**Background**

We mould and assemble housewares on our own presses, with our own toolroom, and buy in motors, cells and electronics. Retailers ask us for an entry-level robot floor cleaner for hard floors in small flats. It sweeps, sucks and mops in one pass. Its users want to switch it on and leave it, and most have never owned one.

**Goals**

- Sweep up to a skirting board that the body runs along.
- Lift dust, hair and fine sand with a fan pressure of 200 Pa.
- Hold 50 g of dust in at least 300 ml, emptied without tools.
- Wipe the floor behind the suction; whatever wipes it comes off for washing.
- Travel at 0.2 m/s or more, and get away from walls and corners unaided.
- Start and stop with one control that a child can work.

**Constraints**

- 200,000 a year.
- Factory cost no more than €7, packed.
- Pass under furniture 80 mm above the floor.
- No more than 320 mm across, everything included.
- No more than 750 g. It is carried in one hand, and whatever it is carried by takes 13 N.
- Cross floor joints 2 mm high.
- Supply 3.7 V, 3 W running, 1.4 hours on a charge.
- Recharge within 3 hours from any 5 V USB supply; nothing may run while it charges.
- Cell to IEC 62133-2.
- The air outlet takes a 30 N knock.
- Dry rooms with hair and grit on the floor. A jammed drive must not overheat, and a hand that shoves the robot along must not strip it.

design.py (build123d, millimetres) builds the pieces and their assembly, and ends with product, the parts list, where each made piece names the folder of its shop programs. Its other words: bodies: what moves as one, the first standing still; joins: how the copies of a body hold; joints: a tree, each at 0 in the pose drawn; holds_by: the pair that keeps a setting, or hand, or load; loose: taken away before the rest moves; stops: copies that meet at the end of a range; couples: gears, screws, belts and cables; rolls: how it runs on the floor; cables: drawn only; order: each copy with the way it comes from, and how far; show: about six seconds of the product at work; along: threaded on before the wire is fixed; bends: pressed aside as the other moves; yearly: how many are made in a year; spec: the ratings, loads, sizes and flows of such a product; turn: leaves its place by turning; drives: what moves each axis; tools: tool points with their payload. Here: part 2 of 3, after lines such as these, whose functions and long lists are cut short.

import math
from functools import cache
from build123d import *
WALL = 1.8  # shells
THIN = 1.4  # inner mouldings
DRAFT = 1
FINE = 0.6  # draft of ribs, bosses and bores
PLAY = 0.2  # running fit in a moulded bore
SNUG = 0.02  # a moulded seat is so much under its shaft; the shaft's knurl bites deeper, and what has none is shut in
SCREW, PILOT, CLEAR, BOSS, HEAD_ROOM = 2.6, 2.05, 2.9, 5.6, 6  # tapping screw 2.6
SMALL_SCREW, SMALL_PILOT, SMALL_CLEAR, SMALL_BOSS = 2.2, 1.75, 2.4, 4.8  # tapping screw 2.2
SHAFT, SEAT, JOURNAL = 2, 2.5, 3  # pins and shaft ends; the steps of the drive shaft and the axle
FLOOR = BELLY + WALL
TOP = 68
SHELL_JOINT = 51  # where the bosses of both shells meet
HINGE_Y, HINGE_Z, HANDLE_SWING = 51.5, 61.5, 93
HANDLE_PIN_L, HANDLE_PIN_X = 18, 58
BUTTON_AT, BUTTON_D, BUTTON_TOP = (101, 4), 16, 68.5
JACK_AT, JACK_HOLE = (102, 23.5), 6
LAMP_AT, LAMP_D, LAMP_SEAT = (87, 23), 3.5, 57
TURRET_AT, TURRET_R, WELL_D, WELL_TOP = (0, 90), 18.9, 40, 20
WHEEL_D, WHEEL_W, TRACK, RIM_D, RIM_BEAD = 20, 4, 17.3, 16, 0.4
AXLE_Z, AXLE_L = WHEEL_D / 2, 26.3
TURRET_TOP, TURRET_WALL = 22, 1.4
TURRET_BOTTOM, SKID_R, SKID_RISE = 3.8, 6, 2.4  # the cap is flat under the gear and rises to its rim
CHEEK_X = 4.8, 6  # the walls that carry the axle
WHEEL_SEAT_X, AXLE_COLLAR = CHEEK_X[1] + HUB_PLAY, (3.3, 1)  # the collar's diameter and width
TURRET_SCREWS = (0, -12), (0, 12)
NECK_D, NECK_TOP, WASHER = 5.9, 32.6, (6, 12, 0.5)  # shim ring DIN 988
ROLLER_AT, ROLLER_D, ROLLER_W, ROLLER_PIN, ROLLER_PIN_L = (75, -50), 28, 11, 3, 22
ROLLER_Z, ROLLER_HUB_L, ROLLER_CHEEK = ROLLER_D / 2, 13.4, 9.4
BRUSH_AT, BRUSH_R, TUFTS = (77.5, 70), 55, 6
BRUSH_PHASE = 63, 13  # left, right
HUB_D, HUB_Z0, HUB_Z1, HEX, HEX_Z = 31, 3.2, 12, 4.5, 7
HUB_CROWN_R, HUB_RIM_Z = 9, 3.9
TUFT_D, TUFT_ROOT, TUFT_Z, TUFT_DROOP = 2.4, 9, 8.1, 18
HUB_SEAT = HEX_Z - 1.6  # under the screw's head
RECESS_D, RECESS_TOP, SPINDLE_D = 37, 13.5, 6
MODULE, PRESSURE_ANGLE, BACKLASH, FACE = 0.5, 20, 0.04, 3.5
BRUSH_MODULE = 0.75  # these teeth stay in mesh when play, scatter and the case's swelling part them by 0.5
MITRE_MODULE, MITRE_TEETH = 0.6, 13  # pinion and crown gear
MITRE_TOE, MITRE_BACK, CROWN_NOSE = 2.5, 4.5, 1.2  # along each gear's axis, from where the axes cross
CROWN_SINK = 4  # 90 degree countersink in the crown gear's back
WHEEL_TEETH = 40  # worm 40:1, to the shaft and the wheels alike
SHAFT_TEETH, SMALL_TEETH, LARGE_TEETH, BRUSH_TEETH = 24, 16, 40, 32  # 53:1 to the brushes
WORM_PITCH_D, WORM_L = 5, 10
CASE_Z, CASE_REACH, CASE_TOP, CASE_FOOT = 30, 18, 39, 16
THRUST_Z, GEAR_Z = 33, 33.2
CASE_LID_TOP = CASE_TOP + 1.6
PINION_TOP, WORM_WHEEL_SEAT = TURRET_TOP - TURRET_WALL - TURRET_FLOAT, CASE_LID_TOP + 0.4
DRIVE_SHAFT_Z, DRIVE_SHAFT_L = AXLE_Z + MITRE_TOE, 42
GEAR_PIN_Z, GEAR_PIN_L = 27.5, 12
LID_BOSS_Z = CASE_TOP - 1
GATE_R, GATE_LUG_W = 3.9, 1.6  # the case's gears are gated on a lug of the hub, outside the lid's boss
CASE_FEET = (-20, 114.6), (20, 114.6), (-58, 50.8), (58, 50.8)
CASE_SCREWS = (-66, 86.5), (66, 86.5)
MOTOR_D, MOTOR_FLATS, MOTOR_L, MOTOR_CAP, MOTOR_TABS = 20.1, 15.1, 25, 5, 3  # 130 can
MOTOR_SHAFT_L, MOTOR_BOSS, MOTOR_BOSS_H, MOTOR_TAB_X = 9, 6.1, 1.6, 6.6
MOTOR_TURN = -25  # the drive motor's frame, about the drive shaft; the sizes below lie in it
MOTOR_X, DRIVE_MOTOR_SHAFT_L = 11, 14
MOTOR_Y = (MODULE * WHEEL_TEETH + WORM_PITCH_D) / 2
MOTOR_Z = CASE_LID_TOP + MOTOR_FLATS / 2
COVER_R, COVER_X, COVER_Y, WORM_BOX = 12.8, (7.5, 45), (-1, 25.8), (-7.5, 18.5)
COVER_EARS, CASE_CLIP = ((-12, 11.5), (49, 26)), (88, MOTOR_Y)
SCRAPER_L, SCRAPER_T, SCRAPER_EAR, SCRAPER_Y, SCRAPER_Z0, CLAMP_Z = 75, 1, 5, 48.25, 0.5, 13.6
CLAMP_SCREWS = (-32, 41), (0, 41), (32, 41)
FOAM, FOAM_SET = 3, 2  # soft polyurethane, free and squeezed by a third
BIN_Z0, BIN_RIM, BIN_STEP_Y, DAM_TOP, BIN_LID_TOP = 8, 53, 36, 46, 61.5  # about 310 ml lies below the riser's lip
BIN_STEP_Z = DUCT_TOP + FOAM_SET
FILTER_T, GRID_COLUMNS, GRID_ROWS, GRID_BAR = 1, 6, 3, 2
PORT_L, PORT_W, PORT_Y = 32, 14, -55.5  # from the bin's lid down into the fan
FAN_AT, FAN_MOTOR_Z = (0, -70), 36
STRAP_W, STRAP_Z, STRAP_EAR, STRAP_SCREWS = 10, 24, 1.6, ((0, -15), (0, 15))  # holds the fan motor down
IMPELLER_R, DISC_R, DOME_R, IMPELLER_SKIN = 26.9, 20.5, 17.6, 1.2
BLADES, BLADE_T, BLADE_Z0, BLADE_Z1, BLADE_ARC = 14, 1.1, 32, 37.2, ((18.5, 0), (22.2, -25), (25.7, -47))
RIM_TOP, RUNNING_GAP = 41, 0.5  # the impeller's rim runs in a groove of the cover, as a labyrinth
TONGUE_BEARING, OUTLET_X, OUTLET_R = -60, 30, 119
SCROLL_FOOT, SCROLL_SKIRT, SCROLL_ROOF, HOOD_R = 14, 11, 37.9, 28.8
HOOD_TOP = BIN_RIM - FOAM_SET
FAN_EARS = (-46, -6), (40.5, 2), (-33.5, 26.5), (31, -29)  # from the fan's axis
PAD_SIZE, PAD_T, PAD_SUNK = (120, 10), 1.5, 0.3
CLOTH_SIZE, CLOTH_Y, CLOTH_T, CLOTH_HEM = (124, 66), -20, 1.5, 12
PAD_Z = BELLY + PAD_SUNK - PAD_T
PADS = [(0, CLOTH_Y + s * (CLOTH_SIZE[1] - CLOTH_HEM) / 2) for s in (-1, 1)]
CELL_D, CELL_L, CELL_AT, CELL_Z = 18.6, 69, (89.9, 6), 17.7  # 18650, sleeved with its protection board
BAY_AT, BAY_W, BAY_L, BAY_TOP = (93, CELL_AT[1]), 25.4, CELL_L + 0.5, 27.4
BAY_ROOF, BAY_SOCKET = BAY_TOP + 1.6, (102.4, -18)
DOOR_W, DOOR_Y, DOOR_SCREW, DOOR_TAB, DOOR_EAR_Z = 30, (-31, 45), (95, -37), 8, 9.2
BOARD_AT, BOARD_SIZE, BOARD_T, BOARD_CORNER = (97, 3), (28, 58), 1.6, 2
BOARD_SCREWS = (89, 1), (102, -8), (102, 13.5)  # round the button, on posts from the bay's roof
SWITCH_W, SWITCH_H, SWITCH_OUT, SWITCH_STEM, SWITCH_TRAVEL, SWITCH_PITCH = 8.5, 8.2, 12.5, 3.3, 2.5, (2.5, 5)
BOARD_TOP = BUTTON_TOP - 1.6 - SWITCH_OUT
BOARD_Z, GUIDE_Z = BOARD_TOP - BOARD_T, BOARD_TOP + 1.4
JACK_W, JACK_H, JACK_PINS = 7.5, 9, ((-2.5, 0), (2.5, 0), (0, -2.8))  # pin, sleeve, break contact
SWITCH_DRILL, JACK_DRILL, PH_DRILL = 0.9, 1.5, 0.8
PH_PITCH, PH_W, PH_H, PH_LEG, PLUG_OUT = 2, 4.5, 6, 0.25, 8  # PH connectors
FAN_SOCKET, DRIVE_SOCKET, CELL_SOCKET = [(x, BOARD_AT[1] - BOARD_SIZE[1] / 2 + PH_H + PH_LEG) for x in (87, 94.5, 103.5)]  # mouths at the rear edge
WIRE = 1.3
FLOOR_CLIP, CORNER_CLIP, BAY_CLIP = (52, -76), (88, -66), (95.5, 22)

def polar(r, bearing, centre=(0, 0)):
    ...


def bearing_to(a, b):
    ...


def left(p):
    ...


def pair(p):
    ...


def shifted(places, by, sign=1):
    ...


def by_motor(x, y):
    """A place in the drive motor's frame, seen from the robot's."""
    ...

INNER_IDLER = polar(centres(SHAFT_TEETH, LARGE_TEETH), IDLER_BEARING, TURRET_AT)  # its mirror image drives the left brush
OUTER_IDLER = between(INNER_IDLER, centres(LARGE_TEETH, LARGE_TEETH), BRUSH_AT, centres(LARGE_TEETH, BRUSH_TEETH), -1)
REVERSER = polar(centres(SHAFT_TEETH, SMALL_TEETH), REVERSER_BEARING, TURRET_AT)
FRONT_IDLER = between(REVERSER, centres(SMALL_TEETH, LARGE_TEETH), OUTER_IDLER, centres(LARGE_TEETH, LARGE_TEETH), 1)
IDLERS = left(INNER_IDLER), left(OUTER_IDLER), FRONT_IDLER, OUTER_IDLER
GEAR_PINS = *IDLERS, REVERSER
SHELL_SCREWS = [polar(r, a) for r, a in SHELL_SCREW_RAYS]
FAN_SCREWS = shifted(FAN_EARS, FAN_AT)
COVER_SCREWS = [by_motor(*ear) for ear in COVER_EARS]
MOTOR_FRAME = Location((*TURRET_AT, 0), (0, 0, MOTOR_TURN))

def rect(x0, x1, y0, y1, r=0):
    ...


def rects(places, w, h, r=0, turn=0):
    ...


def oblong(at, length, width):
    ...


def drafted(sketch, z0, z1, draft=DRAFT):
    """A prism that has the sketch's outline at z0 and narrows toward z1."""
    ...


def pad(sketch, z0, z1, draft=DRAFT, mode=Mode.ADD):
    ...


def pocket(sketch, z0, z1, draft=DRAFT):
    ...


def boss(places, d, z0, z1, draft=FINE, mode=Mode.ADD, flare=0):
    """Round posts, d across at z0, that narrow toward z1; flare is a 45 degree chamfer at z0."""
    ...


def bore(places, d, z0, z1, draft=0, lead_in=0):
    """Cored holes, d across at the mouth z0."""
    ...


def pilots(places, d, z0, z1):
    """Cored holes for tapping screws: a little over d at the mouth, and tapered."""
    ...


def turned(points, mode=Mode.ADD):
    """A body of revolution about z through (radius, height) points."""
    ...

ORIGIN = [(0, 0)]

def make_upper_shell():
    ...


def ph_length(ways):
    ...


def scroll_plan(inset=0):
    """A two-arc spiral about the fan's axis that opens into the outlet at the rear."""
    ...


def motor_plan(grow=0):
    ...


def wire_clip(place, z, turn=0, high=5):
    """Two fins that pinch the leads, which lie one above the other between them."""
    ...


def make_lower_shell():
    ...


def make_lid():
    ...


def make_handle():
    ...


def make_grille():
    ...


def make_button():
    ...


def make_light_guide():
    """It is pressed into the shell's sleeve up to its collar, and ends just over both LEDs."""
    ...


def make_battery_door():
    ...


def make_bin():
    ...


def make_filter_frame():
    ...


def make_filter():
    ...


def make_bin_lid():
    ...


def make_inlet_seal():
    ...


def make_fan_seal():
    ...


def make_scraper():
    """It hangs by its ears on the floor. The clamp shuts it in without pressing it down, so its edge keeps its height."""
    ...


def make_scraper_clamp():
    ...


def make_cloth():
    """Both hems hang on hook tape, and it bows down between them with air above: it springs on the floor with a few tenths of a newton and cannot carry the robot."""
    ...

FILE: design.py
@cache
def make_hook_pad():
    with BuildPart() as tape:
        pad(rects(ORIGIN, *PAD_SIZE, 1), 0, PAD_T, 0)
    return tape.part


# ---------------------------------------------------------------- fan
FAN_HUB_TOP = FAN_MOTOR_Z + MOTOR_SHAFT_L + IMPELLER_SKIN


def impeller_eye():
    """The cone that holds the disc's edge and the ring's bore."""
    with BuildPart() as eye:
        boss(ORIGIN, 2 * DISC_R + 1, FAN_HUB_TOP, BLADE_Z0 - IMPELLER_SKIN, 2)
    return eye.part


@cache
def make_impeller():
    skin, shaft_end, hub_foot = IMPELLER_SKIN, FAN_MOTOR_Z + MOTOR_SHAFT_L, FAN_MOTOR_Z + MOTOR_BOSS_H + 0.6
    dome = 0, 0, shaft_end - 2 - DOME_R
    with BuildSketch() as blades:
        with BuildSketch(mode=Mode.PRIVATE) as blade:
            with BuildLine():
                sweep_back = ThreePointArc(*[polar(r, a) for r, a in BLADE_ARC])
            SlotArc(sweep_back, BLADE_T)
        with PolarLocations(0, BLADES):
            add(blade.sketch)
    with BuildPart() as impeller:
        pad(blades.sketch, BLADE_Z0, BLADE_Z1, FINE)
        boss(ORIGIN, 2 * IMPELLER_R, BLADE_Z0 - skin, BLADE_Z0, 0)
        with Locations(dome):  # over the motor
            Sphere(DOME_R)
            Sphere(DOME_R - skin, mode=Mode.SUBTRACT)
        add(impeller_eye(), mode=Mode.INTERSECT)
        with BuildPart():  # ring and rim, and the blades' outer parts, which hang from the ring
            pad(blades.sketch, BLADE_Z1, BLADE_Z0, FINE)
            turned([(0, BLADE_Z1 - skin), (IMPELLER_R, BLADE_Z1 - skin), (IMPELLER_R, BLADE_Z1), (IMPELLER_R - 0.05, RIM_TOP - 0.3), (IMPELLER_R - 0.3, RIM_TOP),
                    (IMPELLER_R - 0.8, RIM_TOP), (IMPELLER_R - 1.05, RIM_TOP - 0.3), (IMPELLER_R - 1.1, BLADE_Z1), (0, BLADE_Z1)])
            add(impeller_eye(), mode=Mode.SUBTRACT)
        for z in (FAN_HUB_TOP, hub_foot):
            boss(ORIGIN, 5.2, shaft_end - 2.7, z)
        bore(ORIGIN, SHAFT - SNUG, hub_foot, shaft_end, lead_in=0.3)  # blind: it stops on the shaft's end
    return impeller.part


def strap_arch():
    return drafted(rects(ORIGIN, STRAP_W + 2, MOTOR_FLATS + 0.7), STRAP_Z, FAN_MOTOR_Z, FINE)


@cache
def make_motor_strap():
    top = FAN_MOTOR_Z + 1.2
    with BuildPart() as strap:
        pad(rects(ORIGIN, STRAP_W, MOTOR_FLATS + 3.3), STRAP_Z, top, FINE)
        pad(rects(ORIGIN, 7, math.dist(*STRAP_SCREWS) + 6.4, 3.1), STRAP_Z, STRAP_Z + STRAP_EAR, 0)
        add(strap_arch(), mode=Mode.SUBTRACT)
        bore(ORIGIN, MOTOR_BOSS + PLAY, FAN_MOTOR_Z, top, lead_in=0.3)
        bore(STRAP_SCREWS, SMALL_CLEAR, STRAP_Z + STRAP_EAR, STRAP_Z)
    return strap.part


def fan_cover_body(inset=0):
    with BuildPart() as body:
        pad(scroll_plan(inset), SCROLL_FOOT, SCROLL_ROOF + THIN - inset, FINE)
        pad(scroll_plan(inset), SCROLL_FOOT, SCROLL_SKIRT, 0)
        boss(ORIGIN, 2 * (HOOD_R - inset), SCROLL_ROOF - 1, HOOD_TOP - inset, DRAFT)
        boss([(0, -FAN_AT[1])], 2 * OUTLET_R, SCROLL_SKIRT, TOP, DRAFT, Mode.INTERSECT)
    return body.part


@cache
def make_fan_cover():
    with BuildPart() as cover:
        for ear in FAN_EARS:
            a = bearing_to((0, 0), ear)
            pad(rects([polar(-2.5, a, ear)], 12, 7, 3.4, a), SCROLL_FOOT, SCROLL_FOOT + WALL, 0)
        add(fan_cover_body())
        add(fan_cover_body(THIN), mode=Mode.SUBTRACT)
        collar = IMPELLER_R - 1.1 - RUNNING_GAP  # inside the impeller's rim
        turned([(collar - 1.2, SCROLL_ROOF), (collar, SCROLL_ROOF), (collar + 0.12, HOOD_TOP - THIN), (collar - 1.32, HOOD_TOP - THIN)])
        with BuildSketch(mode=Mode.PRIVATE) as inlet:
            add(oblong((0, PORT_Y - FAN_AT[1]), PORT_L, PORT_W))
            with GridLocations(PORT_L / 4, 1, 3, 1):  # finger guard
                Rectangle(1.3, 4 * HOOD_R, mode=Mode.SUBTRACT)
        pocket(inlet.sketch, HOOD_TOP, HOOD_TOP - THIN, 0)
        bore(FAN_EARS, CLEAR, SCROLL_FOOT + WALL, SCROLL_FOOT)
    return cover.part


# ---------------------------------------------------------------- gears
def involute(angle):
    return math.tan(angle) - angle


def half_tooth(teeth, r, module=MODULE):
    """Half the angle that a tooth covers at radius r, in radians."""
    pitch, alpha = module * teeth / 2, math.radians(PRESSURE_ANGLE)
    return (math.pi * module / 2 - BACKLASH) / (2 * pitch) + involute(alpha) - involute(math.acos(min(1, pitch * math.cos(alpha) / r)))


def toothing(teeth, module=MODULE):
    """An involute wheel with a tooth on +x."""
    pitch = module * teeth / 2
    root, tip = pitch - 1.25 * module, pitch + module
    base = max(pitch * math.cos(math.radians(PRESSURE_ANGLE)), root - 0.1)
    flank = [polar(r, math.degrees(half_tooth(teeth, r, module))) for r in (base, pitch, tip)]
    other = [(x, -y) for x, y in flank]
    foot = polar(root - 0.2, math.degrees(half_tooth(teeth, base, module)))
    with BuildSketch() as tooth:
        with BuildLine():
            ThreePointArc(*flank)
            ThreePointArc(*other)
            Line(flank[2], other[2])
            Polyline(flank[0], foot, (foot[0], -foot[1]), other[0])
        make_face()
    with BuildSketch() as wheel:
        Circle(root)
        with PolarLocations(0, teeth):
            add(tooth.sketch)
    return wheel.sketch


def spur_blank(teeth, hub_d, hub_z0, hub_z1, module=BRUSH_MODULE):
    """What lies inside the toothed rim, which stands from z = 0 to FACE: a web in the middle and a hub."""
    rim = module * teeth - 5.2
    with BuildPart() as gear:
        boss(ORIGIN, rim + 1, 0, FACE, 0)
        if rim > hub_d + 2:
            bore(ORIGIN, rim, 0, 1, DRAFT)
            bore(ORIGIN, rim, FACE, FACE - 1, DRAFT)
        for z in (hub_z0, hub_z1):
            boss(ORIGIN, hub_d, FACE / 2, z)
    return gear.part


@cache
def toothed_rim(teeth, module=BRUSH_MODULE):
    with BuildPart() as rim:
        extrude(toothing(teeth, module), amount=FACE)
        Hole((module * teeth - 4.6) / 2)
    return rim.part


HUB_LOW, HUB_HIGH = THRUST_Z - GEAR_Z, LID_BOSS_Z - PLAY - GEAR_Z


def gate_lug():
    """It keeps the gate's vestige off the hub's thrust face."""
    pad(rect(0, GATE_R + GATE_LUG_W / 2, -GATE_LUG_W / 2, GATE_LUG_W / 2, 0.7), FACE / 2, HUB_HIGH, FINE)


def case_gear(teeth, bore_d):
    with BuildPart() as gear:
        add(spur_blank(teeth, 4.8, HUB_LOW, HUB_HIGH))
        gate_lug()
        bore(ORIGIN, bore_d, HUB_LOW, HUB_HIGH, lead_in=0.3)
        add(toothed_rim(teeth))
    return gear.part


@cache
def make_idler():
    return case_gear(LARGE_TEETH, SHAFT + PLAY)


@cache
def make_reversing_gear():
    return case_gear(SMALL_TEETH, SHAFT + PLAY)


@cache
def make_shaft_gear():
    with BuildPart() as gear:
        add(spur_blank(SHAFT_TEETH, 5.4, HUB_LOW, HUB_HIGH))
        boss(ORIGIN, NECK_D + 2.3, FACE / 2, HUB_LOW)  # it rests on the case, round the turret's neck
        gate_lug()
        bore(ORIGIN, SEAT - SNUG, HUB_LOW, HUB_HIGH, lead_in=0.3)
        add(toothed_rim(SHAFT_TEETH))
    return gear.part


@cache
def make_worm_wheel():
    """PA6, beside a worm of acetal."""
    low = WORM_WHEEL_SEAT - (MOTOR_Z - FACE / 2)
    with BuildPart() as gear:
        add(spur_blank(WHEEL_TEETH, 4.8, low, FACE + 0.5, MODULE))
        bore(ORIGIN, SHAFT - SNUG, low, FACE + 0.5, lead_in=0.3)
        add(toothed_rim(WHEEL_TEETH, MODULE))
    return gear.part


@cache
def mitre_blank():
    """Straight bevel teeth on a 45 degree cone whose apex is the origin, with a tooth on +x; the rim is cylindrical, so that it leaves its mould."""
    m, lean = MITRE_MODULE, math.sqrt(0.5)
    pitch, virtual = m * MITRE_TEETH / 2, MITRE_TEETH / lean
    cone = pitch / lean
    flank = [polar(cone + h * m, math.degrees(half_tooth(virtual, cone + h * m, m)), (-cone, 0)) for h in (-0.55, 0.2, 1)]
    other, foot = [(x, -y) for x, y in flank], (-1.7 * m, flank[0][1] + 0.02)
    with BuildSketch() as profile:
        with BuildLine():
            ThreePointArc(*flank)
            ThreePointArc(*other)
            Line(flank[2], other[2])
            Polyline(flank[0], foot, (foot[0], -foot[1]), other[0])
        make_face()
    with BuildPart() as tooth:
        for part in (0.45, 1.3):
            with BuildSketch(Plane((part * pitch, 0, part * pitch), x_dir=(1, 0, -1), z_dir=(1, 0, 1))):
                add(scale(profile.sketch, part, about=(0, 0, 0), mode=Mode.PRIVATE))
        loft(ruled=True)
    root = (pitch - 1.25 * m * lean) / (pitch + 1.25 * m * lean)
    with BuildPart() as gear:
        turned([(0, 1), (root, 1), (7 * root, 7), (0, 7)])
        with PolarLocations(0, MITRE_TEETH):
            add(tooth.part)
        boss(ORIGIN, 2 * (pitch + m * lean), MITRE_BACK, MITRE_TOE, DRAFT, Mode.INTERSECT)
    return gear.part


@cache
def make_pinion():
    """Zinc, on a glass-filled crown gear: the worm holds, so these teeth take the whole shove of a hand."""
    top = PINION_TOP - AXLE_Z
    with BuildPart() as gear:
        add(mitre_blank())
        boss(ORIGIN, 5.4, MITRE_BACK, top, DRAFT)  # thrust collar: it keeps the turret from dropping
        bore(ORIGIN, SEAT - SNUG, top, MITRE_TOE, lead_in=0.3)
    return gear.part


@cache
def crown_gear_blank():
    with BuildPart() as gear:
        add(mitre_blank())
        boss(ORIGIN, 4.2, MITRE_TOE + 0.4, CROWN_NOSE)
        boss(ORIGIN, 5.4, MITRE_BACK, CHEEK_X[0] - 0.1, 0)  # it thrusts against the turret's cheek
        bore(ORIGIN, SEAT - SNUG, CROWN_NOSE, CHEEK_X[0], lead_in=0.3)
    return gear.part


@cache
def make_crown_gear():
    """A countersink takes the ring gate off its thrust face."""
    with BuildPart() as gear:
        add(crown_gear_blank())
        with Locations(gear.faces().sort_by(Axis.Z)[-1].center()):
            Cone(0, CROWN_SINK / 2, CROWN_SINK / 2, align=(Align.CENTER, Align.CENTER, Align.MAX), mode=Mode.SUBTRACT)
    return gear.part


def hexagon(flats):
    with BuildSketch() as plan:
        RegularPolygon(flats / 2, 6, major_radius=False)
    return plan.sketch


@cache
def make_brush_gear():
    shoulder, top = HUB_Z1 + PLAY - GEAR_Z, CASE_LID_TOP - GEAR_Z
    with BuildPart() as gear:
        add(spur_blank(BRUSH_TEETH, SPINDLE_D + 1.6, HUB_LOW, HUB_HIGH))
        boss(ORIGIN, SPINDLE_D, HUB_LOW, shoulder)
        boss(ORIGIN, SPINDLE_D, HUB_HIGH, top)
        pad(hexagon(HEX), shoulder, HEX_Z - GEAR_Z, FINE)
        bore(ORIGIN, 3.6, top, shoulder + 7, FINE)
        pilots(ORIGIN, SMALL_PILOT, HEX_Z - GEAR_Z, shoulder + 5.5)
        add(toothed_rim(BRUSH_TEETH))
    return gear.part


def steel_shaft(length, d=SHAFT):
    with BuildPart() as shaft:
        Cylinder(d / 2, length, align=(Align.CENTER, Align.CENTER, Align.MIN))
        chamfer(shaft.edges().filter_by(GeomType.CIRCLE), 0.2)
    return shaft.part


def stepped_outline(*steps, edge=0.2):
    """The half section of a shaft from (diameter, height of its upper end), with both ends chamfered."""
    ends = [0, *[z for _, z in steps]]
    first, *side, last = [(d / 2, z) for k, (d, _) in enumerate(steps) for z in ends[k:k + 2]]
    return [(0, 0), (first[0] - edge, 0), (first[0], edge), *side, (last[0], last[1] - edge), (last[0] - edge, last[1]), (0, last[1])]


# Each gear and wheel stops on a shoulder, and passes the knurls before its own without touching them.
DRIVE_SHAFT_STEPS = *[(d, z - DRIVE_SHAFT_Z) for d, z in ((SEAT, PINION_TOP), (JOURNAL, THRUST_Z), (SEAT, WORM_WHEEL_SEAT))], (SHAFT, DRIVE_SHAFT_L)
AXLE_STEPS = [(d, x + AXLE_L / 2) for d, x in ((SHAFT, -WHEEL_SEAT_X), (SEAT, CROWN_NOSE - AXLE_COLLAR[1]), (AXLE_COLLAR[0], CROWN_NOSE), (SEAT, WHEEL_SEAT_X), (SHAFT, AXLE_L / 2))]


@cache
def make_drive_shaft():
    with BuildPart() as shaft:
        turned(stepped_outline(*DRIVE_SHAFT_STEPS))
    return shaft.part


@cache
def make_handle_pin():
    return steel_shaft(HANDLE_PIN_L)


@cache
def make_rear_axle():
    return steel_shaft(ROLLER_PIN_L, ROLLER_PIN)


@cache
def make_axle():
    with BuildPart() as axle:
        turned(stepped_outline(*AXLE_STEPS))
    return axle.part


# ---------------------------------------------------------------- gear case
def case_plan(inset=0):
    chain = [BRUSH_AT, FRONT_IDLER], [INNER_IDLER, OUTER_IDLER]
    with BuildSketch() as plan:
        Polygon(*chain[0], *[left(p) for p in chain[0][::-1]], *[left(p) for p in chain[1][::-1]], *chain[1], align=None)
        offset(amount=CASE_REACH - inset)
    return plan.sketch


@cache
def make_gear_case():
    floor, neck_z = CASE_Z + 1.6, TURRET_TOP + WASHER[2]
    with BuildPart() as case:
        pad(case_plan(), CASE_TOP, CASE_Z)
        boss(CASE_FEET, HEAD_ROOM + 2.6, CASE_TOP, CASE_FOOT)
        pocket(case_plan(1.6), CASE_TOP, floor)
        boss([*CASE_SCREWS, *COVER_SCREWS], BOSS, floor, CASE_TOP)
        for places, d, low in ((GEAR_PINS, 5, GEAR_PIN_Z - 1.2), ([TURRET_AT], 9.6, neck_z), (pair(BRUSH_AT), 9.2, neck_z)):
            boss(places, d, floor, THRUST_Z)
            boss(places, d, CASE_Z, low)
        bore(GEAR_PINS, SHAFT - SNUG, THRUST_Z, GEAR_PIN_Z, lead_in=0.3)
        bore([TURRET_AT], NECK_D + PLAY, neck_z, THRUST_Z, FINE, 0.3)
        bore(pair(BRUSH_AT), SPINDLE_D + PLAY, THRUST_Z, neck_z, FINE, 0.3)
        bore(CASE_FEET, HEAD_ROOM, CASE_TOP, CASE_FOOT + 1.6, FINE)
        bore(CASE_FEET, CLEAR, CASE_FOOT, CASE_FOOT + 1.7)
        pilots([*CASE_SCREWS, *COVER_SCREWS], PILOT, CASE_TOP, floor - 0.4)
    return case.part


def motor_cradle():
    """Two cheeks on each side, a fork for the motor's boss, a stop behind."""
    top = CASE_LID_TOP
    with BuildPart() as cradle:
        pad(rects([(MOTOR_X + x, MOTOR_Y + s * (MOTOR_D / 2 - 1.9)) for x in (4, 16) for s in (-1, 1)], 1.2, 6), top, MOTOR_Z, FINE)
        pad(rects([(MOTOR_X - 0.65, MOTOR_Y + 1.6)], 1.3, 13), top, MOTOR_Z, FINE)
        pad(rects([(MOTOR_X + MOTOR_L + PLAY + 0.65, MOTOR_Y)], 1.3, 9), top, top + 3.8, FINE)
        with Locations(Location((MOTOR_X, MOTOR_Y, MOTOR_Z), (0, 90, 0))):
            Cylinder(MOTOR_BOSS / 2 + 0.05, 4, mode=Mode.SUBTRACT)
        with BuildSketch(Plane.YZ.offset(MOTOR_X + 1)):
            with Locations((MOTOR_Y, MOTOR_Z)):
                Circle(MOTOR_D / 2 + 0.02)
                Rectangle(2 * MOTOR_D, MOTOR_FLATS, mode=Mode.INTERSECT)
        extrude(amount=MOTOR_L - MOTOR_CAP, mode=Mode.SUBTRACT)
    return cradle.part


@cache
def make_gear_case_lid():
    top = CASE_LID_TOP
    with BuildPart() as lid:
        pad(case_plan(1.75), CASE_TOP, CASE_TOP - 1.4)  # spigot
        pocket(case_plan(2.8), CASE_TOP - 1.4, CASE_TOP)
        bore(COVER_SCREWS, BOSS + 0.4, CASE_TOP - 1.4, CASE_TOP)
        pad(case_plan(), CASE_TOP, top, 0)
        boss([*GEAR_PINS, TURRET_AT], 5.4, CASE_TOP, LID_BOSS_Z)
        boss(pair(BRUSH_AT), 9.2, CASE_TOP, LID_BOSS_Z)
        add(MOTOR_FRAME * motor_cradle())
        wire_clip(by_motor(*CASE_CLIP), top, MOTOR_TURN + 90)
        bore([TURRET_AT], SEAT + PLAY, LID_BOSS_Z, top, lead_in=0.3)
        bore(GEAR_PINS, SHAFT + 0.1, LID_BOSS_Z, GEAR_PIN_Z + GEAR_PIN_L + 0.1, lead_in=0.3)
        bore(pair(BRUSH_AT), SPINDLE_D + PLAY, LID_BOSS_Z, top, lead_in=0.3)
        bore([*CASE_SCREWS, *COVER_SCREWS], CLEAR, top, CASE_TOP)
    return lid.part


def lead_gate():
    """Where the drive motor's leads leave its cover."""
    return drafted(rects([(COVER_X[1] - 1, MOTOR_Y + s * MOTOR_TAB_X) for s in (-1, 1)], 6, 2.6), CASE_LID_TOP, MOTOR_Z + 1.5)


def cover_plan(inset=0):
    """Round the worm wheel, the worm and the motor."""
    with BuildSketch() as plan:
        Circle(COVER_R - inset)
        add(rect(COVER_X[0] + inset, COVER_X[1] - inset, COVER_Y[0] + inset, COVER_Y[1] - inset, 3 - inset))
        add(rect(WORM_BOX[0] + inset, MOTOR_X + 5, 0, WORM_BOX[1] - inset, 3 - inset))
    return plan.sketch


@cache
def make_motor_cover():
    roof, bearing = MOTOR_Z + MOTOR_FLATS / 2, MOTOR_Z + FACE / 2 + 1.6
    with BuildPart() as cover:
        for ear, way in zip(COVER_EARS, (0, 200)):
            pad(rects([polar(3, way, ear)], 13, 6.4, 3.1, way), CASE_LID_TOP, CASE_LID_TOP + WALL, 0)
        pad(cover_plan(), CASE_LID_TOP, roof + THIN)
        fillet(cover.faces().sort_by(Axis.Z)[-1].edges(), 1.2)
        pocket(cover_plan(THIN), CASE_LID_TOP, roof)
        boss(ORIGIN, 4.8, roof, bearing)  # top bearing of the drive shaft
        bore(ORIGIN, SHAFT + PLAY, bearing, roof, lead_in=0.3)
        add(lead_gate(), mode=Mode.SUBTRACT)
        bore(COVER_EARS, CLEAR, CASE_LID_TOP + WALL, CASE_LID_TOP)
    return cover.part


# ---------------------------------------------------------------- turret, wheels and brushes
def turret_drum(end, rise, inset=0):
    """From the axle's height to end, which is flat in the middle and falls back by rise at the rim."""
    way = math.copysign(1, end - AXLE_Z)
    floor, rim = end - way * inset, TURRET_R - inset
    corner = rim - (abs(floor - AXLE_Z) - rise) * math.tan(math.radians(DRAFT)), floor - way * rise
    with BuildPart() as drum:
        turned([(0, AXLE_Z), (rim, AXLE_Z), corner, *([(SKID_R, floor)] if rise else []), (0, floor)])
        if not inset:
            fillet(drum.edges().filter_by(GeomType.CIRCLE).sort_by_distance((corner[0], 0, corner[1]))[0], 1.2)
    return drum.part


def turret_half(end, rise=0):
    """A cup with two cheeks that hold half bearings."""
    with BuildPart() as half:
        add(turret_drum(end, rise))
        with BuildPart(mode=Mode.SUBTRACT):
            add(turret_drum(end, rise, TURRET_WALL))
            pocket(rects(pair((sum(CHEEK_X) / 2, 0)), CHEEK_X[1] - CHEEK_X[0] + 0.15, 3 * TURRET_R), end, AXLE_Z, FINE)
        with Locations((0, 0, AXLE_Z)):
            Cylinder((SEAT + PLAY) / 2, TRACK, rotation=(0, 90, 0), mode=Mode.SUBTRACT)
    return half.part


@cache
def make_turret():
    roof = TURRET_TOP - TURRET_WALL
    with BuildPart() as turret:
        add(turret_half(TURRET_TOP))
        boss(TURRET_SCREWS, SMALL_BOSS + 0.2, roof, AXLE_Z - 1)  # they reach into the cap and locate it
        boss(ORIGIN, NECK_D, TURRET_TOP, NECK_TOP)
        chamfer(turret.edges().sort_by(Axis.Z)[-1], 0.3)
        bore(ORIGIN, JOURNAL + PLAY, roof, NECK_TOP, lead_in=0.3)
        pilots(TURRET_SCREWS, SMALL_PILOT, AXLE_Z - 1, roof)
    return turret.part


CAP_SEAT = AXLE_Z - 2.5


def wheel_windows():
    return drafted(rects(pair((TRACK / 2, 0)), WHEEL_W + 0.9, WHEEL_D + 1, 1.5), TURRET_BOTTOM, AXLE_Z - 2, 0)


@cache
def make_turret_cap():
    with BuildPart() as cap:
        add(turret_half(TURRET_BOTTOM, SKID_RISE))
        boss(TURRET_SCREWS, 7.4, TURRET_BOTTOM + SKID_RISE - 0.4, AXLE_Z)
        bore(TURRET_SCREWS, SMALL_BOSS + 0.2, AXLE_Z, AXLE_Z - 1)
        bore(TURRET_SCREWS, 4.9, TURRET_BOTTOM, CAP_SEAT, FINE)
        bore(TURRET_SCREWS, SMALL_CLEAR, AXLE_Z, TURRET_BOTTOM)
        add(wheel_windows(), mode=Mode.SUBTRACT)
    return cap.part


@cache
def make_drive_wheel():
    r, half, inner, outer = RIM_D / 2, WHEEL_W / 2, WHEEL_SEAT_X - TRACK / 2, (AXLE_L - TRACK) / 2
    with BuildPart() as wheel:
        turned([(0, inner), (2.3, inner), (2.4, -0.7), (r - 1.3, -0.7), (r - 1.2, -half), (r - 0.3, -half), (r, 0.3 - half),
                (r, -1), (r + RIM_BEAD, -0.6), (r + RIM_BEAD, 0.6), (r, 1),  # a bead keeps the tyre on
                (r, half - 0.3), (r - 0.3, half), (r - 1.2, half), (r - 1.3, 0.7), (2.4, 0.7), (2.3, outer), (0, outer)])
        bore(ORIGIN, SHAFT - SNUG, inner, outer, lead_in=0.3)
    return wheel.part


@cache
def make_tyre():
    with BuildPart() as tyre:
        Cylinder(WHEEL_D / 2, WHEEL_W)
        fillet(tyre.edges().filter_by(GeomType.CIRCLE), 1)
        r = RIM_D / 2 - 0.25  # stretched on
        Hole(r)
        turned([(0, -1), (r, -1), (r + RIM_BEAD, -0.6), (r + RIM_BEAD, 0.6), (r, 1), (0, 1)], Mode.SUBTRACT)
    return tyre.part


@cache
def make_roller():
    r, half, hub = ROLLER_D / 2, ROLLER_W / 2, ROLLER_HUB_L / 2
    with BuildPart() as roller:
        with BuildSketch(Plane.XZ):
            with BuildLine():
                ThreePointArc((r - 1, -half), (r, 0), (r - 1, half))
                side = [(r - 1, half), (r - 2.1, half), (r - 2.25, 0.8), (3, 0.8), (2.85, hub), (0, hub)]
                Polyline(*side, *[(x, -z) for x, z in side[::-1]])
            make_face()
        revolve(axis=Axis.Z)
        bore(ORIGIN, ROLLER_PIN - SNUG, hub, -hub, lead_in=0.3)
    return roller.part


def tuft_place(bearing):
    return Rot(0, 0, bearing) * Pos(TUFT_ROOT, 0, TUFT_Z) * Rot(0, 90 + TUFT_DROOP, 0)


@cache
def brush_hub_blank():
    with BuildPart() as hub:
        boss(ORIGIN, HUB_D, HUB_Z1, HUB_RIM_Z, DRAFT)
        fillet(hub.edges().sort_by(Axis.Z)[0], 0.6)
        turned([(0, HUB_Z0), (HUB_CROWN_R, HUB_Z0), (HUB_CROWN_R + 2, HUB_RIM_Z), (0, HUB_RIM_Z)])
        with BuildPart(mode=Mode.SUBTRACT):
            boss(ORIGIN, HUB_D - 2 * THIN, HUB_Z1, HUB_RIM_Z + 1.2, DRAFT)
            for k in range(TUFTS):  # a block for each tuft
                pocket(rects([polar(12, 360 * k / TUFTS)], 9.4, 4.3, turn=360 * k / TUFTS), HUB_Z0, TUFT_Z + 2.2, FINE)
        boss(ORIGIN, 8.2, HUB_Z0 + 1, HUB_Z1)
        pocket(hexagon(HEX + 0.15), HUB_Z1, HEX_Z, FINE)
        bore(ORIGIN, HEX + 0.2, HUB_Z1, HUB_Z1 - 0.7, lead_in=0.6)
        bore(ORIGIN, 4.8, HUB_Z0, HUB_SEAT)  # the hexagon carries the torque; the screw only keeps the hub on
        bore(ORIGIN, SMALL_CLEAR, HUB_SEAT, HEX_Z)
    return hub.part


@cache
def make_brush_hub():
    with BuildPart() as hub:
        add(brush_hub_blank())
        with Locations(*[tuft_place(360 * k / TUFTS) for k in range(TUFTS)]):
            Cylinder(TUFT_D / 2, HUB_D / 2, align=(Align.CENTER, Align.CENTER, Align.MIN), mode=Mode.SUBTRACT)
    return hub.part

@cache
def make_tuft():
    length, bound, droop = BRUSH_R - TUFT_ROOT, HUB_D / 2 - TUFT_ROOT + 1, math.radians(TUFT_DROOP)
    lift = (length * math.sin(droop) - TUFT_Z) / math.cos(droop) + 0.7
    with BuildPart() as tuft:
        Cylinder(TUFT_D / 2 + 0.06, bound, align=(Align.CENTER, Align.CENTER, Align.MIN))
        for u in (0, 1 / 3, 2 / 3, 1):
            with BuildSketch(Plane((-lift * u * u * (3 - u) / 2, 0, bound + u * (length - bound)))):
                RectangleRounded(1.6 - 0.2 * u, 1.9 + 4.1 * u, 0.6)
        loft()
        with Locations(*[(0, y, length) for y in (-1.2, 0, 1.2)]):  # the bristles part toward the tip
            Box(3 * lift, 0.2, 26, mode=Mode.SUBTRACT)
    return tuft.part


# ---------------------------------------------------------------- electrics
def ph_pins(ways):
    return [((k - (ways - 1) / 2) * PH_PITCH, 0) for k in range(ways)]


SWITCH_PINS = [(i * SWITCH_PITCH[0], j * SWITCH_PITCH[1] / 2) for j in (-1, 1) for i in (-1, 0, 1)]
SOCKETS = (DRIVE_SOCKET, 2), (FAN_SOCKET, 2), (CELL_SOCKET, 3)


@cache
def make_board():
    on_board = lambda places, at: shifted(shifted(places, at), BOARD_AT, -1)
    with BuildPart() as board:
        pad(rects(ORIGIN, *BOARD_SIZE, BOARD_CORNER), 0, BOARD_T, 0)
        bore(on_board(BOARD_SCREWS, (0, 0)), SMALL_CLEAR, BOARD_T, 0)
        bore(on_board(SWITCH_PINS, BUTTON_AT), SWITCH_DRILL, BOARD_T, 0)
        bore(on_board(JACK_PINS, JACK_AT), JACK_DRILL, BOARD_T, 0)
        for at, ways in SOCKETS:
            bore(on_board(ph_pins(ways), at), PH_DRILL, BOARD_T, 0)
    return board.part


# ---------------------------------------------------------------- bought parts
@cache
def make_motor():
    with BuildPart() as motor:
        pad(motor_plan(), 0, MOTOR_CAP - MOTOR_L, 0)
        fillet(motor.faces().sort_by(Axis.Z)[-1].edges(), 0.9)
        pad(motor_plan(-0.5), MOTOR_CAP - MOTOR_L, -MOTOR_L, 0)
        boss(ORIGIN, MOTOR_BOSS, 0, MOTOR_BOSS_H, 0)
        boss(ORIGIN, MOTOR_BOSS, -MOTOR_L, -MOTOR_L - MOTOR_TABS / 2, 0)
        pad(rects(pair((MOTOR_TAB_X, 0)), 0.4, 2), -MOTOR_L, -MOTOR_L - MOTOR_TABS, 0)
        bore(ORIGIN, SHAFT + 0.04, MOTOR_BOSS_H, -MOTOR_BOSS_H - 1)
    return motor.part


@cache
def make_motor_shaft(length=MOTOR_SHAFT_L):
    with BuildPart() as shaft:
        boss(ORIGIN, SHAFT, -MOTOR_BOSS_H - 0.9, length, 0)
        chamfer(shaft.edges().group_by(Axis.Z)[-1], 0.2)
    return shaft.part


@cache
def make_worm():
    """One start, right hand; a gap lies on +x at half its length."""
    lead, r, slope = math.pi * MODULE, WORM_PITCH_D / 2, math.tan(math.radians(PRESSURE_ANGLE))
    gap = [(r + h, lead / 4 + 1.4 * BACKLASH + h * slope) for h in (-1.25 * MODULE, MODULE + 0.05)]
    with BuildPart() as turn:
        with BuildSketch(Plane.XZ):
            Polygon(*[(x, -z) for x, z in gap], *gap[::-1], align=None)
        sweep(path=Edge.make_helix(lead, lead, r), is_frenet=True)
    with BuildPart() as worm:
        boss(ORIGIN, WORM_PITCH_D + 2 * MODULE, 0, WORM_L, 0)
        for k in range(-4, 4):
            with Locations((0, 0, WORM_L / 2 + k * lead)):
                add(turn.part, mode=Mode.SUBTRACT)
        bore(ORIGIN, SHAFT - 0.05, 0, WORM_L)
    return worm.part


@cache
def make_cell():
    with BuildPart() as cell:
        boss(ORIGIN, CELL_D, 0, CELL_L, 0)
        fillet(cell.edges().filter_by(GeomType.CIRCLE), 0.8)
    return cell.part


@cache
def make_switch_body():
    with BuildPart() as body:
        pad(rects(ORIGIN, SWITCH_W, SWITCH_W), 0, SWITCH_H, 0)
        chamfer(body.faces().sort_by(Axis.Z)[-1].edges(), 0.3)
        pocket(rects(ORIGIN, SWITCH_STEM + 0.2, SWITCH_STEM + 0.2), SWITCH_H, SWITCH_H - 1.5, 0)
        pocket(rects(ORIGIN, SWITCH_STEM + 1.2, SWITCH_STEM + 1.2), SWITCH_H - 0.7, SWITCH_H - 1.8 - SWITCH_TRAVEL, 0)
        pad(rects(SWITCH_PINS, 0.6, 0.3), 0, -3.5, 0)
    return body.part


@cache
def make_switch_stem():
    with BuildPart() as stem:
        pad(rects(ORIGIN, SWITCH_STEM + 1, SWITCH_STEM + 1), SWITCH_H - 1.75, SWITCH_H - 0.75, 0)
        pad(rects(ORIGIN, SWITCH_STEM, SWITCH_STEM), SWITCH_H - 0.75, SWITCH_OUT, 0)
        chamfer(stem.faces().sort_by(Axis.Z)[-1].edges(), 0.3)
    return stem.part


@cache
def make_charging_socket():
    """Upright socket for a 3.5 x 1.35 barrel plug, which lifts the sleeve's spring off the break contact."""
    with BuildPart() as jack:
        pad(rects(ORIGIN, JACK_W, JACK_W, 0.6), 0, JACK_H, 0)
        bore(ORIGIN, 3.8, JACK_H, 1, lead_in=0.3)
        boss(ORIGIN, 1.3, 1, JACK_H - 1, 0)
        pad(rects(JACK_PINS, 0.3, 1.2), 0, -3.2, 0)
    return jack.part


SIDE_ENTRY = Location(Plane((0, -PH_LEG, PH_W / 2), x_dir=(0, 0, 1), z_dir=(0, -1, 0)))


def ph_housing(ways):
    length = ph_length(ways)
    with BuildPart() as housing:
        pad(rects(ORIGIN, PH_W, length), 0, PH_H, 0)
        pocket(rects(ORIGIN, PH_W - 1, length - 1), PH_H, 1.5, 0)
        pocket(rect(0, PH_W, -0.6, 0.6), PH_H, 2, 0)  # keyway
    return housing.part


def ph_socket(ways):
    """It lies on the board with its mouth toward -y."""
    with BuildPart() as socket:
        add(SIDE_ENTRY * ph_housing(ways))
        pad(rects(ph_pins(ways), 2 * PH_LEG, 2 * PH_LEG), PH_W / 2, -3.4, 0)
    return socket.part


def make_bay_socket():
    """A flange and two barbs hold it in the bay's roof."""
    half, barb = ph_length(3) / 2, BAY_ROOF - BAY_TOP + 0.05
    with BuildPart() as socket:
        with BuildSketch(Plane.YZ):
            side = [(half - 0.2, barb), (half + 0.45, barb), (half + 0.45, barb + 0.4), (half - 0.2, barb + 3)]
            Polygon(*side, align=None)
            mirror(about=Plane.YZ)
        extrude(amount=1.2, both=True)
        add(ph_housing(3))
        pad(rects(ORIGIN, PH_W + 1.6, ph_length(3) + 1.6), 0, -1.5, 0)
    return socket.part


def ph_plug(ways):
    length = ph_length(ways)
    with BuildPart() as plug:
        pad(rects(ORIGIN, PH_W - 0.96, length - 0.96), 1.5, PH_H, 0)
        pad(rect(0, PH_W / 2, -0.5, 0.5), 2.2, PH_H, 0)
        pad(rects(ORIGIN, PH_W, length), PH_H + 0.1, PLUG_OUT, 0)
        pad(rects(ORIGIN, PH_W - 1, length - 1), PH_H, PH_H + 0.1, 0)
    return plug.part


def make_motor_socket():
    return ph_socket(2)


def make_cell_socket():
    return ph_socket(3)


def make_motor_plug():
    return ph_plug(2)


def make_cell_plug():
    return ph_plug(3)


def tapping_screw(d, length):
    head, high = 1.89 * d, 0.83 * d
    with BuildPart() as screw:
        turned([(0, -length), (0.1 * d, -length), (d / 2, 0.8 * d - length), (d / 2, 0), (head / 2, 0), (head / 2, 0.58 * high), (head / 3, high), (0, high)])
        for turn in (0, 90):  # cross recess
            pocket(rects(ORIGIN, d, d / 5, turn=turn), high, high / 3, 0)
    return screw.part


def dowel_pin(d, length):
    with BuildPart() as pin:
        boss(ORIGIN, d, 0, length, 0)
        chamfer(pin.edges().filter_by(GeomType.CIRCLE), d / 10)
    return pin.part


def make_thrust_washer():
    with BuildPart() as washer:
        boss(ORIGIN, WASHER[1], 0, WASHER[2], 0)
        bore(ORIGIN, WASHER[0], 0, WASHER[2])
    return washer.part


# ---------------------------------------------------------------- assembly
def meshed(a, teeth_a, phase_a, b, teeth_b):
    """The angle at which the wheel at b meshes with the wheel at a."""
    line = bearing_to(a, b)
    return line + 180 + 180 / teeth_b - (phase_a - line) * teeth_a / teeth_b


def train(*wheels):
    """The angles of a train of (place, teeth) that starts at the drive shaft."""
    last, phases = (TURRET_AT, SHAFT_TEETH, 0), []
    for place, teeth in wheels:
        last = place, teeth, meshed(*last, place, teeth)
        phases.append(last[2] % (360 / teeth))
    return phases


LEFT_TRAIN = train((IDLERS[0], LARGE_TEETH), (IDLERS[1], LARGE_TEETH), (left(BRUSH_AT), BRUSH_TEETH))
RIGHT_TRAIN = train((REVERSER, SMALL_TEETH), (IDLERS[2], LARGE_TEETH), (IDLERS[3], LARGE_TEETH), (BRUSH_AT, BRUSH_TEETH))
IDLER_PHASES = *LEFT_TRAIN[:2], *RIGHT_TRAIN[1:3]
BRUSH_TURNS = [mesh + 360 / BRUSH_TEETH * round((want - mesh) * BRUSH_TEETH / 360) for mesh, want in zip((LEFT_TRAIN[2], RIGHT_TRAIN[3]), BRUSH_PHASE)]


def at(place, z=0, turn=0):
    return Location((*place, z), (0, 0, turn))


def from_below(place, z):
    return Location((*place, z), (180, 0, 0))


def along_x(x, y, z, way=1):
    return Location((x, y, z), (0, 90 * way, 0))


DRIVE_MOTOR = MOTOR_FRAME * Location(Plane((MOTOR_X, MOTOR_Y, MOTOR_Z), x_dir=(0, -1, 0), z_dir=(-1, 0, 0)))
FAN_MOTOR = at(FAN_AT, FAN_MOTOR_Z)
BRUSHES = [at(p, 0, a) for p, a in zip(pair(BRUSH_AT), BRUSH_TURNS)]
DRIVE_WHEELS = [along_x(s * TRACK / 2, TURRET_AT[1], AXLE_Z, s) for s in (-1, 1)]

if __name__ == "__main__":
    screw_8, screw_10 = tapping_screw(SCREW, 8), tapping_screw(SCREW, 10)
    small_8 = tapping_screw(SMALL_SCREW, 8)
    gear_pin = dowel_pin(SHAFT, GEAR_PIN_L)
    motor_socket, motor_plug, cell_plug = make_motor_socket(), make_motor_plug(), make_cell_plug()
    assembly = Compound(children=[
        Location() * make_lower_shell(),  # Lower shell-1
        Location() * make_upper_shell(),  # Upper shell-1
        Location() * make_lid(),  # Lid-1
        Location() * make_handle(),  # Handle-1
        *[along_x(s * HANDLE_PIN_X, HINGE_Y, HINGE_Z, s) * make_handle_pin() for s in (-1, 1)],  # Handle pin
        Location() * make_grille(),  # Grille-1
        at(BUTTON_AT) * make_button(),  # Button-1
        at(LAMP_AT) * make_light_guide(),  # Light guide-1
        *[from_below(p, SHELL_JOINT - WALL) * screw_8 for p in SHELL_SCREWS],  # Shell screw
        Location() * make_bin(),  # Bin-1
        Location() * make_filter_frame(),  # Filter frame-1
        Pos(0, 0, BIN_RIM - FILTER_T) * make_filter(),  # Filter-1
        Location() * make_bin_lid(),  # Bin lid-1
        Pos(0, 0, BIN_STEP_Z - FOAM) * make_inlet_seal(),  # Inlet seal-1
        Pos(0, PORT_Y, HOOD_TOP) * make_fan_seal(),  # Fan seal-1
        Location((0, SCRAPER_Y + SCRAPER_T / 2, 0), (90, 0, 0)) * make_scraper(),  # Scraper-1
        Location() * make_scraper_clamp(),  # Scraper clamp-1
        *[at(p, CLAMP_Z + THIN) * screw_8 for p in CLAMP_SCREWS],  # Clamp screw
        *[at(p, PAD_Z) * make_hook_pad() for p in PADS],  # Hook pad
        Pos(0, CLOTH_Y, 0) * make_cloth(),  # Cloth-1
        FAN_MOTOR * make_motor(),  # Fan motor-1
        FAN_MOTOR * make_motor_shaft(),  # Fan motor shaft-1
        at(FAN_AT) * make_motor_strap(),  # Motor strap-1
        *[at(p, STRAP_Z + STRAP_EAR) * small_8 for p in shifted(STRAP_SCREWS, FAN_AT)],  # Strap screw
        at(FAN_AT) * make_impeller(),  # Impeller-1
        at(FAN_AT) * make_fan_cover(),  # Fan cover-1
        *[at(p, SCROLL_FOOT + WALL) * screw_8 for p in FAN_SCREWS],  # Fan screw
        Location() * make_gear_case(),  # Gear case-1
        Location() * make_gear_case_lid(),  # Gear case lid-1
        MOTOR_FRAME * make_motor_cover(),  # Motor cover-1
        *[at(p, CASE_FOOT + 1.6) * screw_8 for p in CASE_FEET],  # Foot screw
        *[at(p, CASE_LID_TOP) * screw_8 for p in CASE_SCREWS],  # Case screw
        *[at(p, CASE_LID_TOP + WALL) * screw_10 for p in COVER_SCREWS],  # Cover screw
        DRIVE_MOTOR * make_motor(),  # Drive motor-1
        DRIVE_MOTOR * make_motor_shaft(DRIVE_MOTOR_SHAFT_L),  # Drive motor shaft-1
        DRIVE_MOTOR * Pos(0, 0, MOTOR_X - WORM_L / 2) * make_worm(),  # Worm-1
        at(TURRET_AT, MOTOR_Z - FACE / 2, MOTOR_TURN + 90) * make_worm_wheel(),  # Worm wheel-1
        at(TURRET_AT, DRIVE_SHAFT_Z) * make_drive_shaft(),  # Drive shaft-1
        at(TURRET_AT, GEAR_Z) * make_shaft_gear(),  # Shaft gear-1
        at(TURRET_AT, AXLE_Z) * make_pinion(),  # Pinion-1
        *[at(p, GEAR_PIN_Z) * gear_pin for p in GEAR_PINS],  # Gear pin
        *[at(p, GEAR_Z, a) * make_idler() for p, a in zip(IDLERS, IDLER_PHASES)],  # Idler
        at(REVERSER, GEAR_Z, RIGHT_TRAIN[0]) * make_reversing_gear(),  # Reversing gear-1
        *[b * Pos(0, 0, GEAR_Z) * make_brush_gear() for b in BRUSHES],  # Brush gear
        *[b * make_brush_hub() for b in BRUSHES],  # Brush hub
        *[b * from_below((0, 0), HUB_SEAT) * small_8 for b in BRUSHES],  # Brush screw
        *[b * tuft_place(360 * k / TUFTS) * make_tuft() for b in BRUSHES for k in range(TUFTS)],  # Tuft
        at(TURRET_AT) * make_turret(),  # Turret-1
        at(TURRET_AT) * make_turret_cap(),  # Turret cap-1
        *[from_below(p, CAP_SEAT) * small_8 for p in shifted(TURRET_SCREWS, TURRET_AT)],  # Turret screw
        at(TURRET_AT, TURRET_TOP) * make_thrust_washer(),  # Thrust washer-1
        along_x(-AXLE_L / 2, TURRET_AT[1], AXLE_Z) * make_axle(),  # Axle-1
        along_x(*TURRET_AT, AXLE_Z) * make_crown_gear(),  # Crown gear-1
        *[w * make_drive_wheel() for w in DRIVE_WHEELS],  # Drive wheel
        *[w * make_tyre() for w in DRIVE_WHEELS],  # Tyre
        *[along_x(*p, ROLLER_Z, s) * make_roller() for p, s in zip(pair(ROLLER_AT), (1, -1))],  # Rear wheel
        *[along_x(x - ROLLER_PIN_L / 2, y, ROLLER_Z) * make_rear_axle() for x, y in pair(ROLLER_AT)],  # Rear axle
        Location((CELL_AT[0], CELL_AT[1] - CELL_L / 2, CELL_Z), (-90, 0, 0)) * make_cell(),  # Cell-1
        from_below(BAY_SOCKET, BAY_ROOF) * make_bay_socket(),  # Bay socket-1
        Location() * make_battery_door(),  # Battery door-1
        from_below(DOOR_SCREW, DOOR_EAR_Z - 1.6) * screw_8,  # Door screw-1
        at(BOARD_AT, BOARD_Z) * make_board(),  # Board-1
        *[at(p, BOARD_TOP) * small_8 for p in BOARD_SCREWS],  # Board screw
        at(BUTTON_AT, BOARD_TOP) * make_switch_body(),  # Switch-1
        at(BUTTON_AT, BOARD_TOP) * make_switch_stem(),  # Switch stem-1
        at(JACK_AT, BOARD_TOP) * make_charging_socket(),  # Charging socket-1
        at(DRIVE_SOCKET, BOARD_TOP) * motor_socket,  # Drive socket-1
        at(FAN_SOCKET, BOARD_TOP) * motor_socket,  # Fan socket-1
        at(CELL_SOCKET, BOARD_TOP) * make_cell_socket(),  # Cell socket-1
        *[at(p, BOARD_TOP) * SIDE_ENTRY * motor_plug for p in (DRIVE_SOCKET, FAN_SOCKET)],  # Motor plug
        at(CELL_SOCKET, BOARD_TOP) * SIDE_ENTRY * cell_plug,  # Cell plug-1
        from_below(BAY_SOCKET, BAY_ROOF) * cell_plug,  # Cell plug-2
    ])


def moulded(folder, material, finish):
    return {"folder": folder, "material": material, "finish": finish}


def unit(name, material, finish, grams, **more):
    return {"bought": name, "material": material, "finish": finish, "grams": grams, **more}


def copies(name, count, first=1):
    return [f"{name}-{k}" for k in range(first, first + count)]


def hinge(name, place, axis, on="frame", **more):
    return {"name": name, "type": "hinge", "on": on, "moves": name, "at": list(place), "axis": axis, **more}


def put(names, way=(0, 0, 1), travel=70):
    return {"put": [names] if isinstance(names, str) else names, "from": list(way), "travel": travel}


def mesh(follows, drive, ratio, *gears):
    return {"follows": follows, "drive": drive, "ratio": ratio, "between": list(gears)}


def lead(colour, *points):
    return {"d": WIRE, "finish": f"{colour} plastic", "through": [["frame", list(p), list(way)] for p, way in points]}


WHITE, BLACK, NATURAL, POM = "white plastic", "black plastic", "#ece8dc plastic", "acetal (POM)"
MOTOR = "small brushed DC motor 130, 3.7 V, 11000 rpm idle, 1.3 A stalled, with a knurled shaft and two leads"
LONG_MOTOR = f"{MOTOR}, shaft {DRIVE_MOTOR_SHAFT_L} long"
SWITCH = "PCB latching push switch 8.5 x 8.5, self-locking"
X, Y, Z, BACK, BELOW, LEFT = [1, 0, 0], [0, 1, 0], [0, 0, 1], [0, -1, 0], [0, 0, -1], [-1, 0, 0]
MOTOR_RPM, MOTOR_RATED, MOTOR_STALL = 9000, 0.0007, 0.0037  # under load; N m
WORM_EFFICIENCY, CROWN_EFFICIENCY = 0.45, 0.9  # greased
MOTOR_AHEAD, MOTOR_AFT = [[*polar(s, MOTOR_TURN), 0] for s in (-1, 1)]
WHEEL_GAIN = WHEEL_TEETH * WORM_EFFICIENCY * CROWN_EFFICIENCY
GEAR_BODIES = "left inner idler", "left outer idler", "right inner idler", "right outer idler"


def socket_pin(socket, ways, k):
    return socket[0] + ph_pins(ways)[k][0], socket[1] - PH_LEG - PLUG_OUT, BOARD_TOP + PH_W / 2


def in_clip(floor, k):
    """The height of the k-th lead from the bottom in a clip."""
    return floor + 0.9 + k * (WIRE + 0.05)


def drive_lead(colour, k):
    """From its plug down, forward under the board, and along the gear case into the motor's cover."""
    (x, y, z), side = socket_pin(DRIVE_SOCKET, 2, k), MOTOR_Y + (2 * k - 1) * MOTOR_TAB_X
    low, high = in_clip(BAY_ROOF, k), in_clip(CASE_LID_TOP + 0.6, k)
    return lead(colour, ((x, y, z), BACK), ((x, y - 10, z - 10), BELOW), ((x, y, z - 20), Y), ((x, 5, low + 2), Y),
                *[((BAY_CLIP[0], BAY_CLIP[1] + d, low), Y) for d in (-4, 4)], ((BAY_CLIP[0] + 1, 48, high), Y),
                *[((*by_motor(CASE_CLIP[0] + d, CASE_CLIP[1]), high), MOTOR_AHEAD) for d in (4, -4)],
                *[((*by_motor(along, side), MOTOR_Z), MOTOR_AHEAD) for along in (COVER_X[1] + 3, MOTOR_X + MOTOR_L + MOTOR_TABS)])


def fan_lead(colour, k):
    """From its plug down behind the rear wheel's well, and along the floor through two clips."""
    (x, y), s, pin = FAN_AT, 2 * k - 1, socket_pin(FAN_SOCKET, 2, k)
    z, tab = in_clip(FLOOR, k), (x + s * MOTOR_TAB_X, y + 0.9, FLOOR + 1.6 + 0.9 * k)
    return lead(colour, (pin, BACK), ((pin[0] + 1, -46, 34), (0, -0.25, -1)), *[((CORNER_CLIP[0], CORNER_CLIP[1] + d, z + 3), BACK) for d in (4, -4)],
                ((CORNER_CLIP[0] - 12, FLOOR_CLIP[1] - 3, z + 1.5), LEFT), *[((FLOOR_CLIP[0] + d, FLOOR_CLIP[1], z), LEFT) for d in (4, -4)],
                ((x + 30, y - 6, z), LEFT), ((x + 14, y + 1 - 0.9 * s, z), LEFT), *([] if k else [((x + 4, y + 1.9, z), LEFT)]), (tab, LEFT))


def cell_leads(colour, k):
    """From the board to the socket in the bay's roof, and from the plug in that socket along the cell to its front end."""
    (x, y, z), (socket_x, socket_y), step = socket_pin(CELL_SOCKET, 3, k), BAY_SOCKET, ph_pins(3)[k][0]
    run, end = CELL_Z - 2.6 + 0.7 * step, CELL_AT[1] + CELL_L / 2 - 2
    return (lead(colour, ((x, y, z), BACK), ((x, y - 6.5, z - 6.5), BELOW), (((x + socket_x) / 2, y + 1, z - 13 + step), Y), ((socket_x, socket_y + step, BAY_ROOF + 1.5), BELOW)),
            lead(colour, ((socket_x, socket_y + step, BAY_ROOF - PLUG_OUT), BELOW), ((socket_x, socket_y + 7, run), Y), ((socket_x + 1.4, end - 5, run + 2), Y),
                 ((CELL_AT[0] + CELL_D / 2 - 0.2, end, run + 2), LEFT)))


product = {
    "name": "3-in-1 robot floor cleaner",
    "yearly": 200000,
    "pieces": {
        "Lower shell": moulded("lower_shell", "ABS", WHITE),
        "Upper shell": moulded("upper_shell", "ABS", WHITE),
        "Lid": moulded("lid", "ABS", WHITE),
        "Handle": moulded("handle", "ABS", BLACK),
        "Grille": moulded("grille", "ABS", BLACK),
        "Button": moulded("button", "ABS", BLACK),
        "Light guide": moulded("light_guide", "PC", "clear"),
        "Battery door": moulded("battery_door", "ABS", BLACK),
        "Bin": moulded("bin", "ABS", BLACK),
        "Filter frame": moulded("filter_frame", "ABS", BLACK),
        "Bin lid": moulded("bin_lid", "ABS", BLACK),
        "Scraper clamp": moulded("scraper_clamp", "ABS", BLACK),
        "Impeller": moulded("impeller", POM, "#dfe3e6 plastic"),
        "Motor strap": moulded("motor_strap", "ABS", BLACK),
        "Fan cover": moulded("fan_cover", "ABS", BLACK),
        "Gear case": moulded("gear_case", "PA6", BLACK),
        "Gear case lid": moulded("gear_case_lid", "PA6", BLACK),
        "Motor cover": moulded("motor_cover", "PA6", BLACK),
        "Worm wheel": moulded("worm_wheel", "PA6", NATURAL),
        "Shaft gear": moulded("shaft_gear", POM, NATURAL),
        "Pinion": moulded("pinion", "zinc", "zinc"),
        "Crown gear": moulded("crown_gear", "PA6-GF30", BLACK),
        "Idler": moulded("idler", POM, NATURAL),
        "Reversing gear": moulded("reversing_gear", POM, NATURAL),
        "Brush gear": moulded("brush_gear", POM, NATURAL),
        "Brush hub": moulded("brush_hub", "PA6", BLACK),
        "Turret": moulded("turret", POM, NATURAL),
        "Turret cap": moulded("turret_cap", POM, NATURAL),
        "Drive wheel": moulded("drive_wheel", "ABS", WHITE),
        "Tyre": moulded("tyre", "TPE", "grey rubber"),  # Shore 80 A: softer tyres creep under the pinion's torque, and the robot circles
        "Rear wheel": moulded("roller", POM, BLACK),
        "Drive shaft": {"folder": "drive_shaft", "material": "cold-heading steel C10C", "finish": "nickel"},
        "Axle": {"folder": "axle", "material": "cold-heading steel C10C", "finish": "nickel"},
        "Rear axle": {"folder": "rear_axle", "material": "cold-heading steel C10C", "finish": "nickel"},
        "Handle pin": {"folder": "handle_pin", "material": "cold-heading steel C10C", "finish": "nickel"},
        "Filter": {"folder": "filter", "material": "felt", "finish": "white felt"},
        "Inlet seal": {"folder": "inlet_seal", "material": "foam", "finish": "dark grey foam"},
        "Fan seal": {"folder": "fan_seal", "material": "foam", "finish": "dark grey foam"},
        "Scraper": {"folder": "scraper", "material": "rubber", "finish": "black rubber"},
        "Cloth": {"folder": "cloth", "material": "felt", "finish": "white felt"},  # nonwoven microfibre
        "Board": {"folder": "board", "material": "FR4", "finish": "green"},
        "Hook pad": unit("self-adhesive low hook tape 10 x 120", "nylon", WHITE, 0.5),
        "Tuft": unit("tuft of nylon bristles 0.2 x 48, with its anchor", "nylon", BLACK, 0.15, flexible=True),
        "Drive motor": unit(LONG_MOTOR, "steel", "zinc steel", 16.6),
        "Drive motor shaft": unit(LONG_MOTOR, "steel", "steel", 0.4),
        "Fan motor": unit(MOTOR, "steel", "zinc steel", 16.6),
        "Fan motor shaft": unit(MOTOR, "steel", "steel", 0.27),
        "Worm": unit("stock worm, module 0.5, one start, 6 x 10, for a 2 mm shaft", "pom", NATURAL, 0.2),
        "Cell": unit("lithium-ion cell 18650, 3.7 V 1200 mAh, sleeved with its protection board and 10k thermistor, on three leads", "steel", "#8a63b8 plastic", 40),
        "Switch": unit(SWITCH, "pa66", BLACK, 0.97),
        "Switch stem": unit(SWITCH, "pom", WHITE, 0.13),
        "Charging socket": unit("DC barrel socket 3.5 x 1.35, upright, with break contact, for boards, 12 V 1 A", "pbt", BLACK, 0.8),
        "Drive socket": unit("PH board socket, side entry, 2 ways, 2 A", "pa66", NATURAL, 0.15),
        "Fan socket": unit("PH board socket, side entry, 2 ways, 2 A", "pa66", NATURAL, 0.15),
        "Cell socket": unit("PH board socket, side entry, 3 ways, 2 A", "pa66", NATURAL, 0.2),
        "Bay socket": unit("PH snap-in panel socket, 3 ways, 2 A, with crimped leads", "pa66", NATURAL, 0.3),
        "Motor plug": unit("PH crimp plug, 2 ways, 2 A", "pa66", NATURAL, 0.15),
        "Cell plug": unit("PH crimp plug, 3 ways, 2 A", "pa66", NATURAL, 0.2),
        "Thrust washer": unit("shim ring 6 x 12 x 0.5, steel, DIN 988", "steel strip, cold rolled", "steel", 0.33),
        "Gear pin": {"bought": f"ISO2338 {SHAFT}x{GEAR_PIN_L}"},
        **{f"{name} screw": {"bought": "TAPPING 2.6x8"} for name in ("Shell", "Fan", "Foot", "Case", "Door", "Clamp")},
        "Cover screw": {"bought": "TAPPING 2.6x10"},
        **{f"{name} screw": {"bought": "TAPPING 2.2x8"} for name in ("Turret", "Board", "Strap", "Brush")},
    },
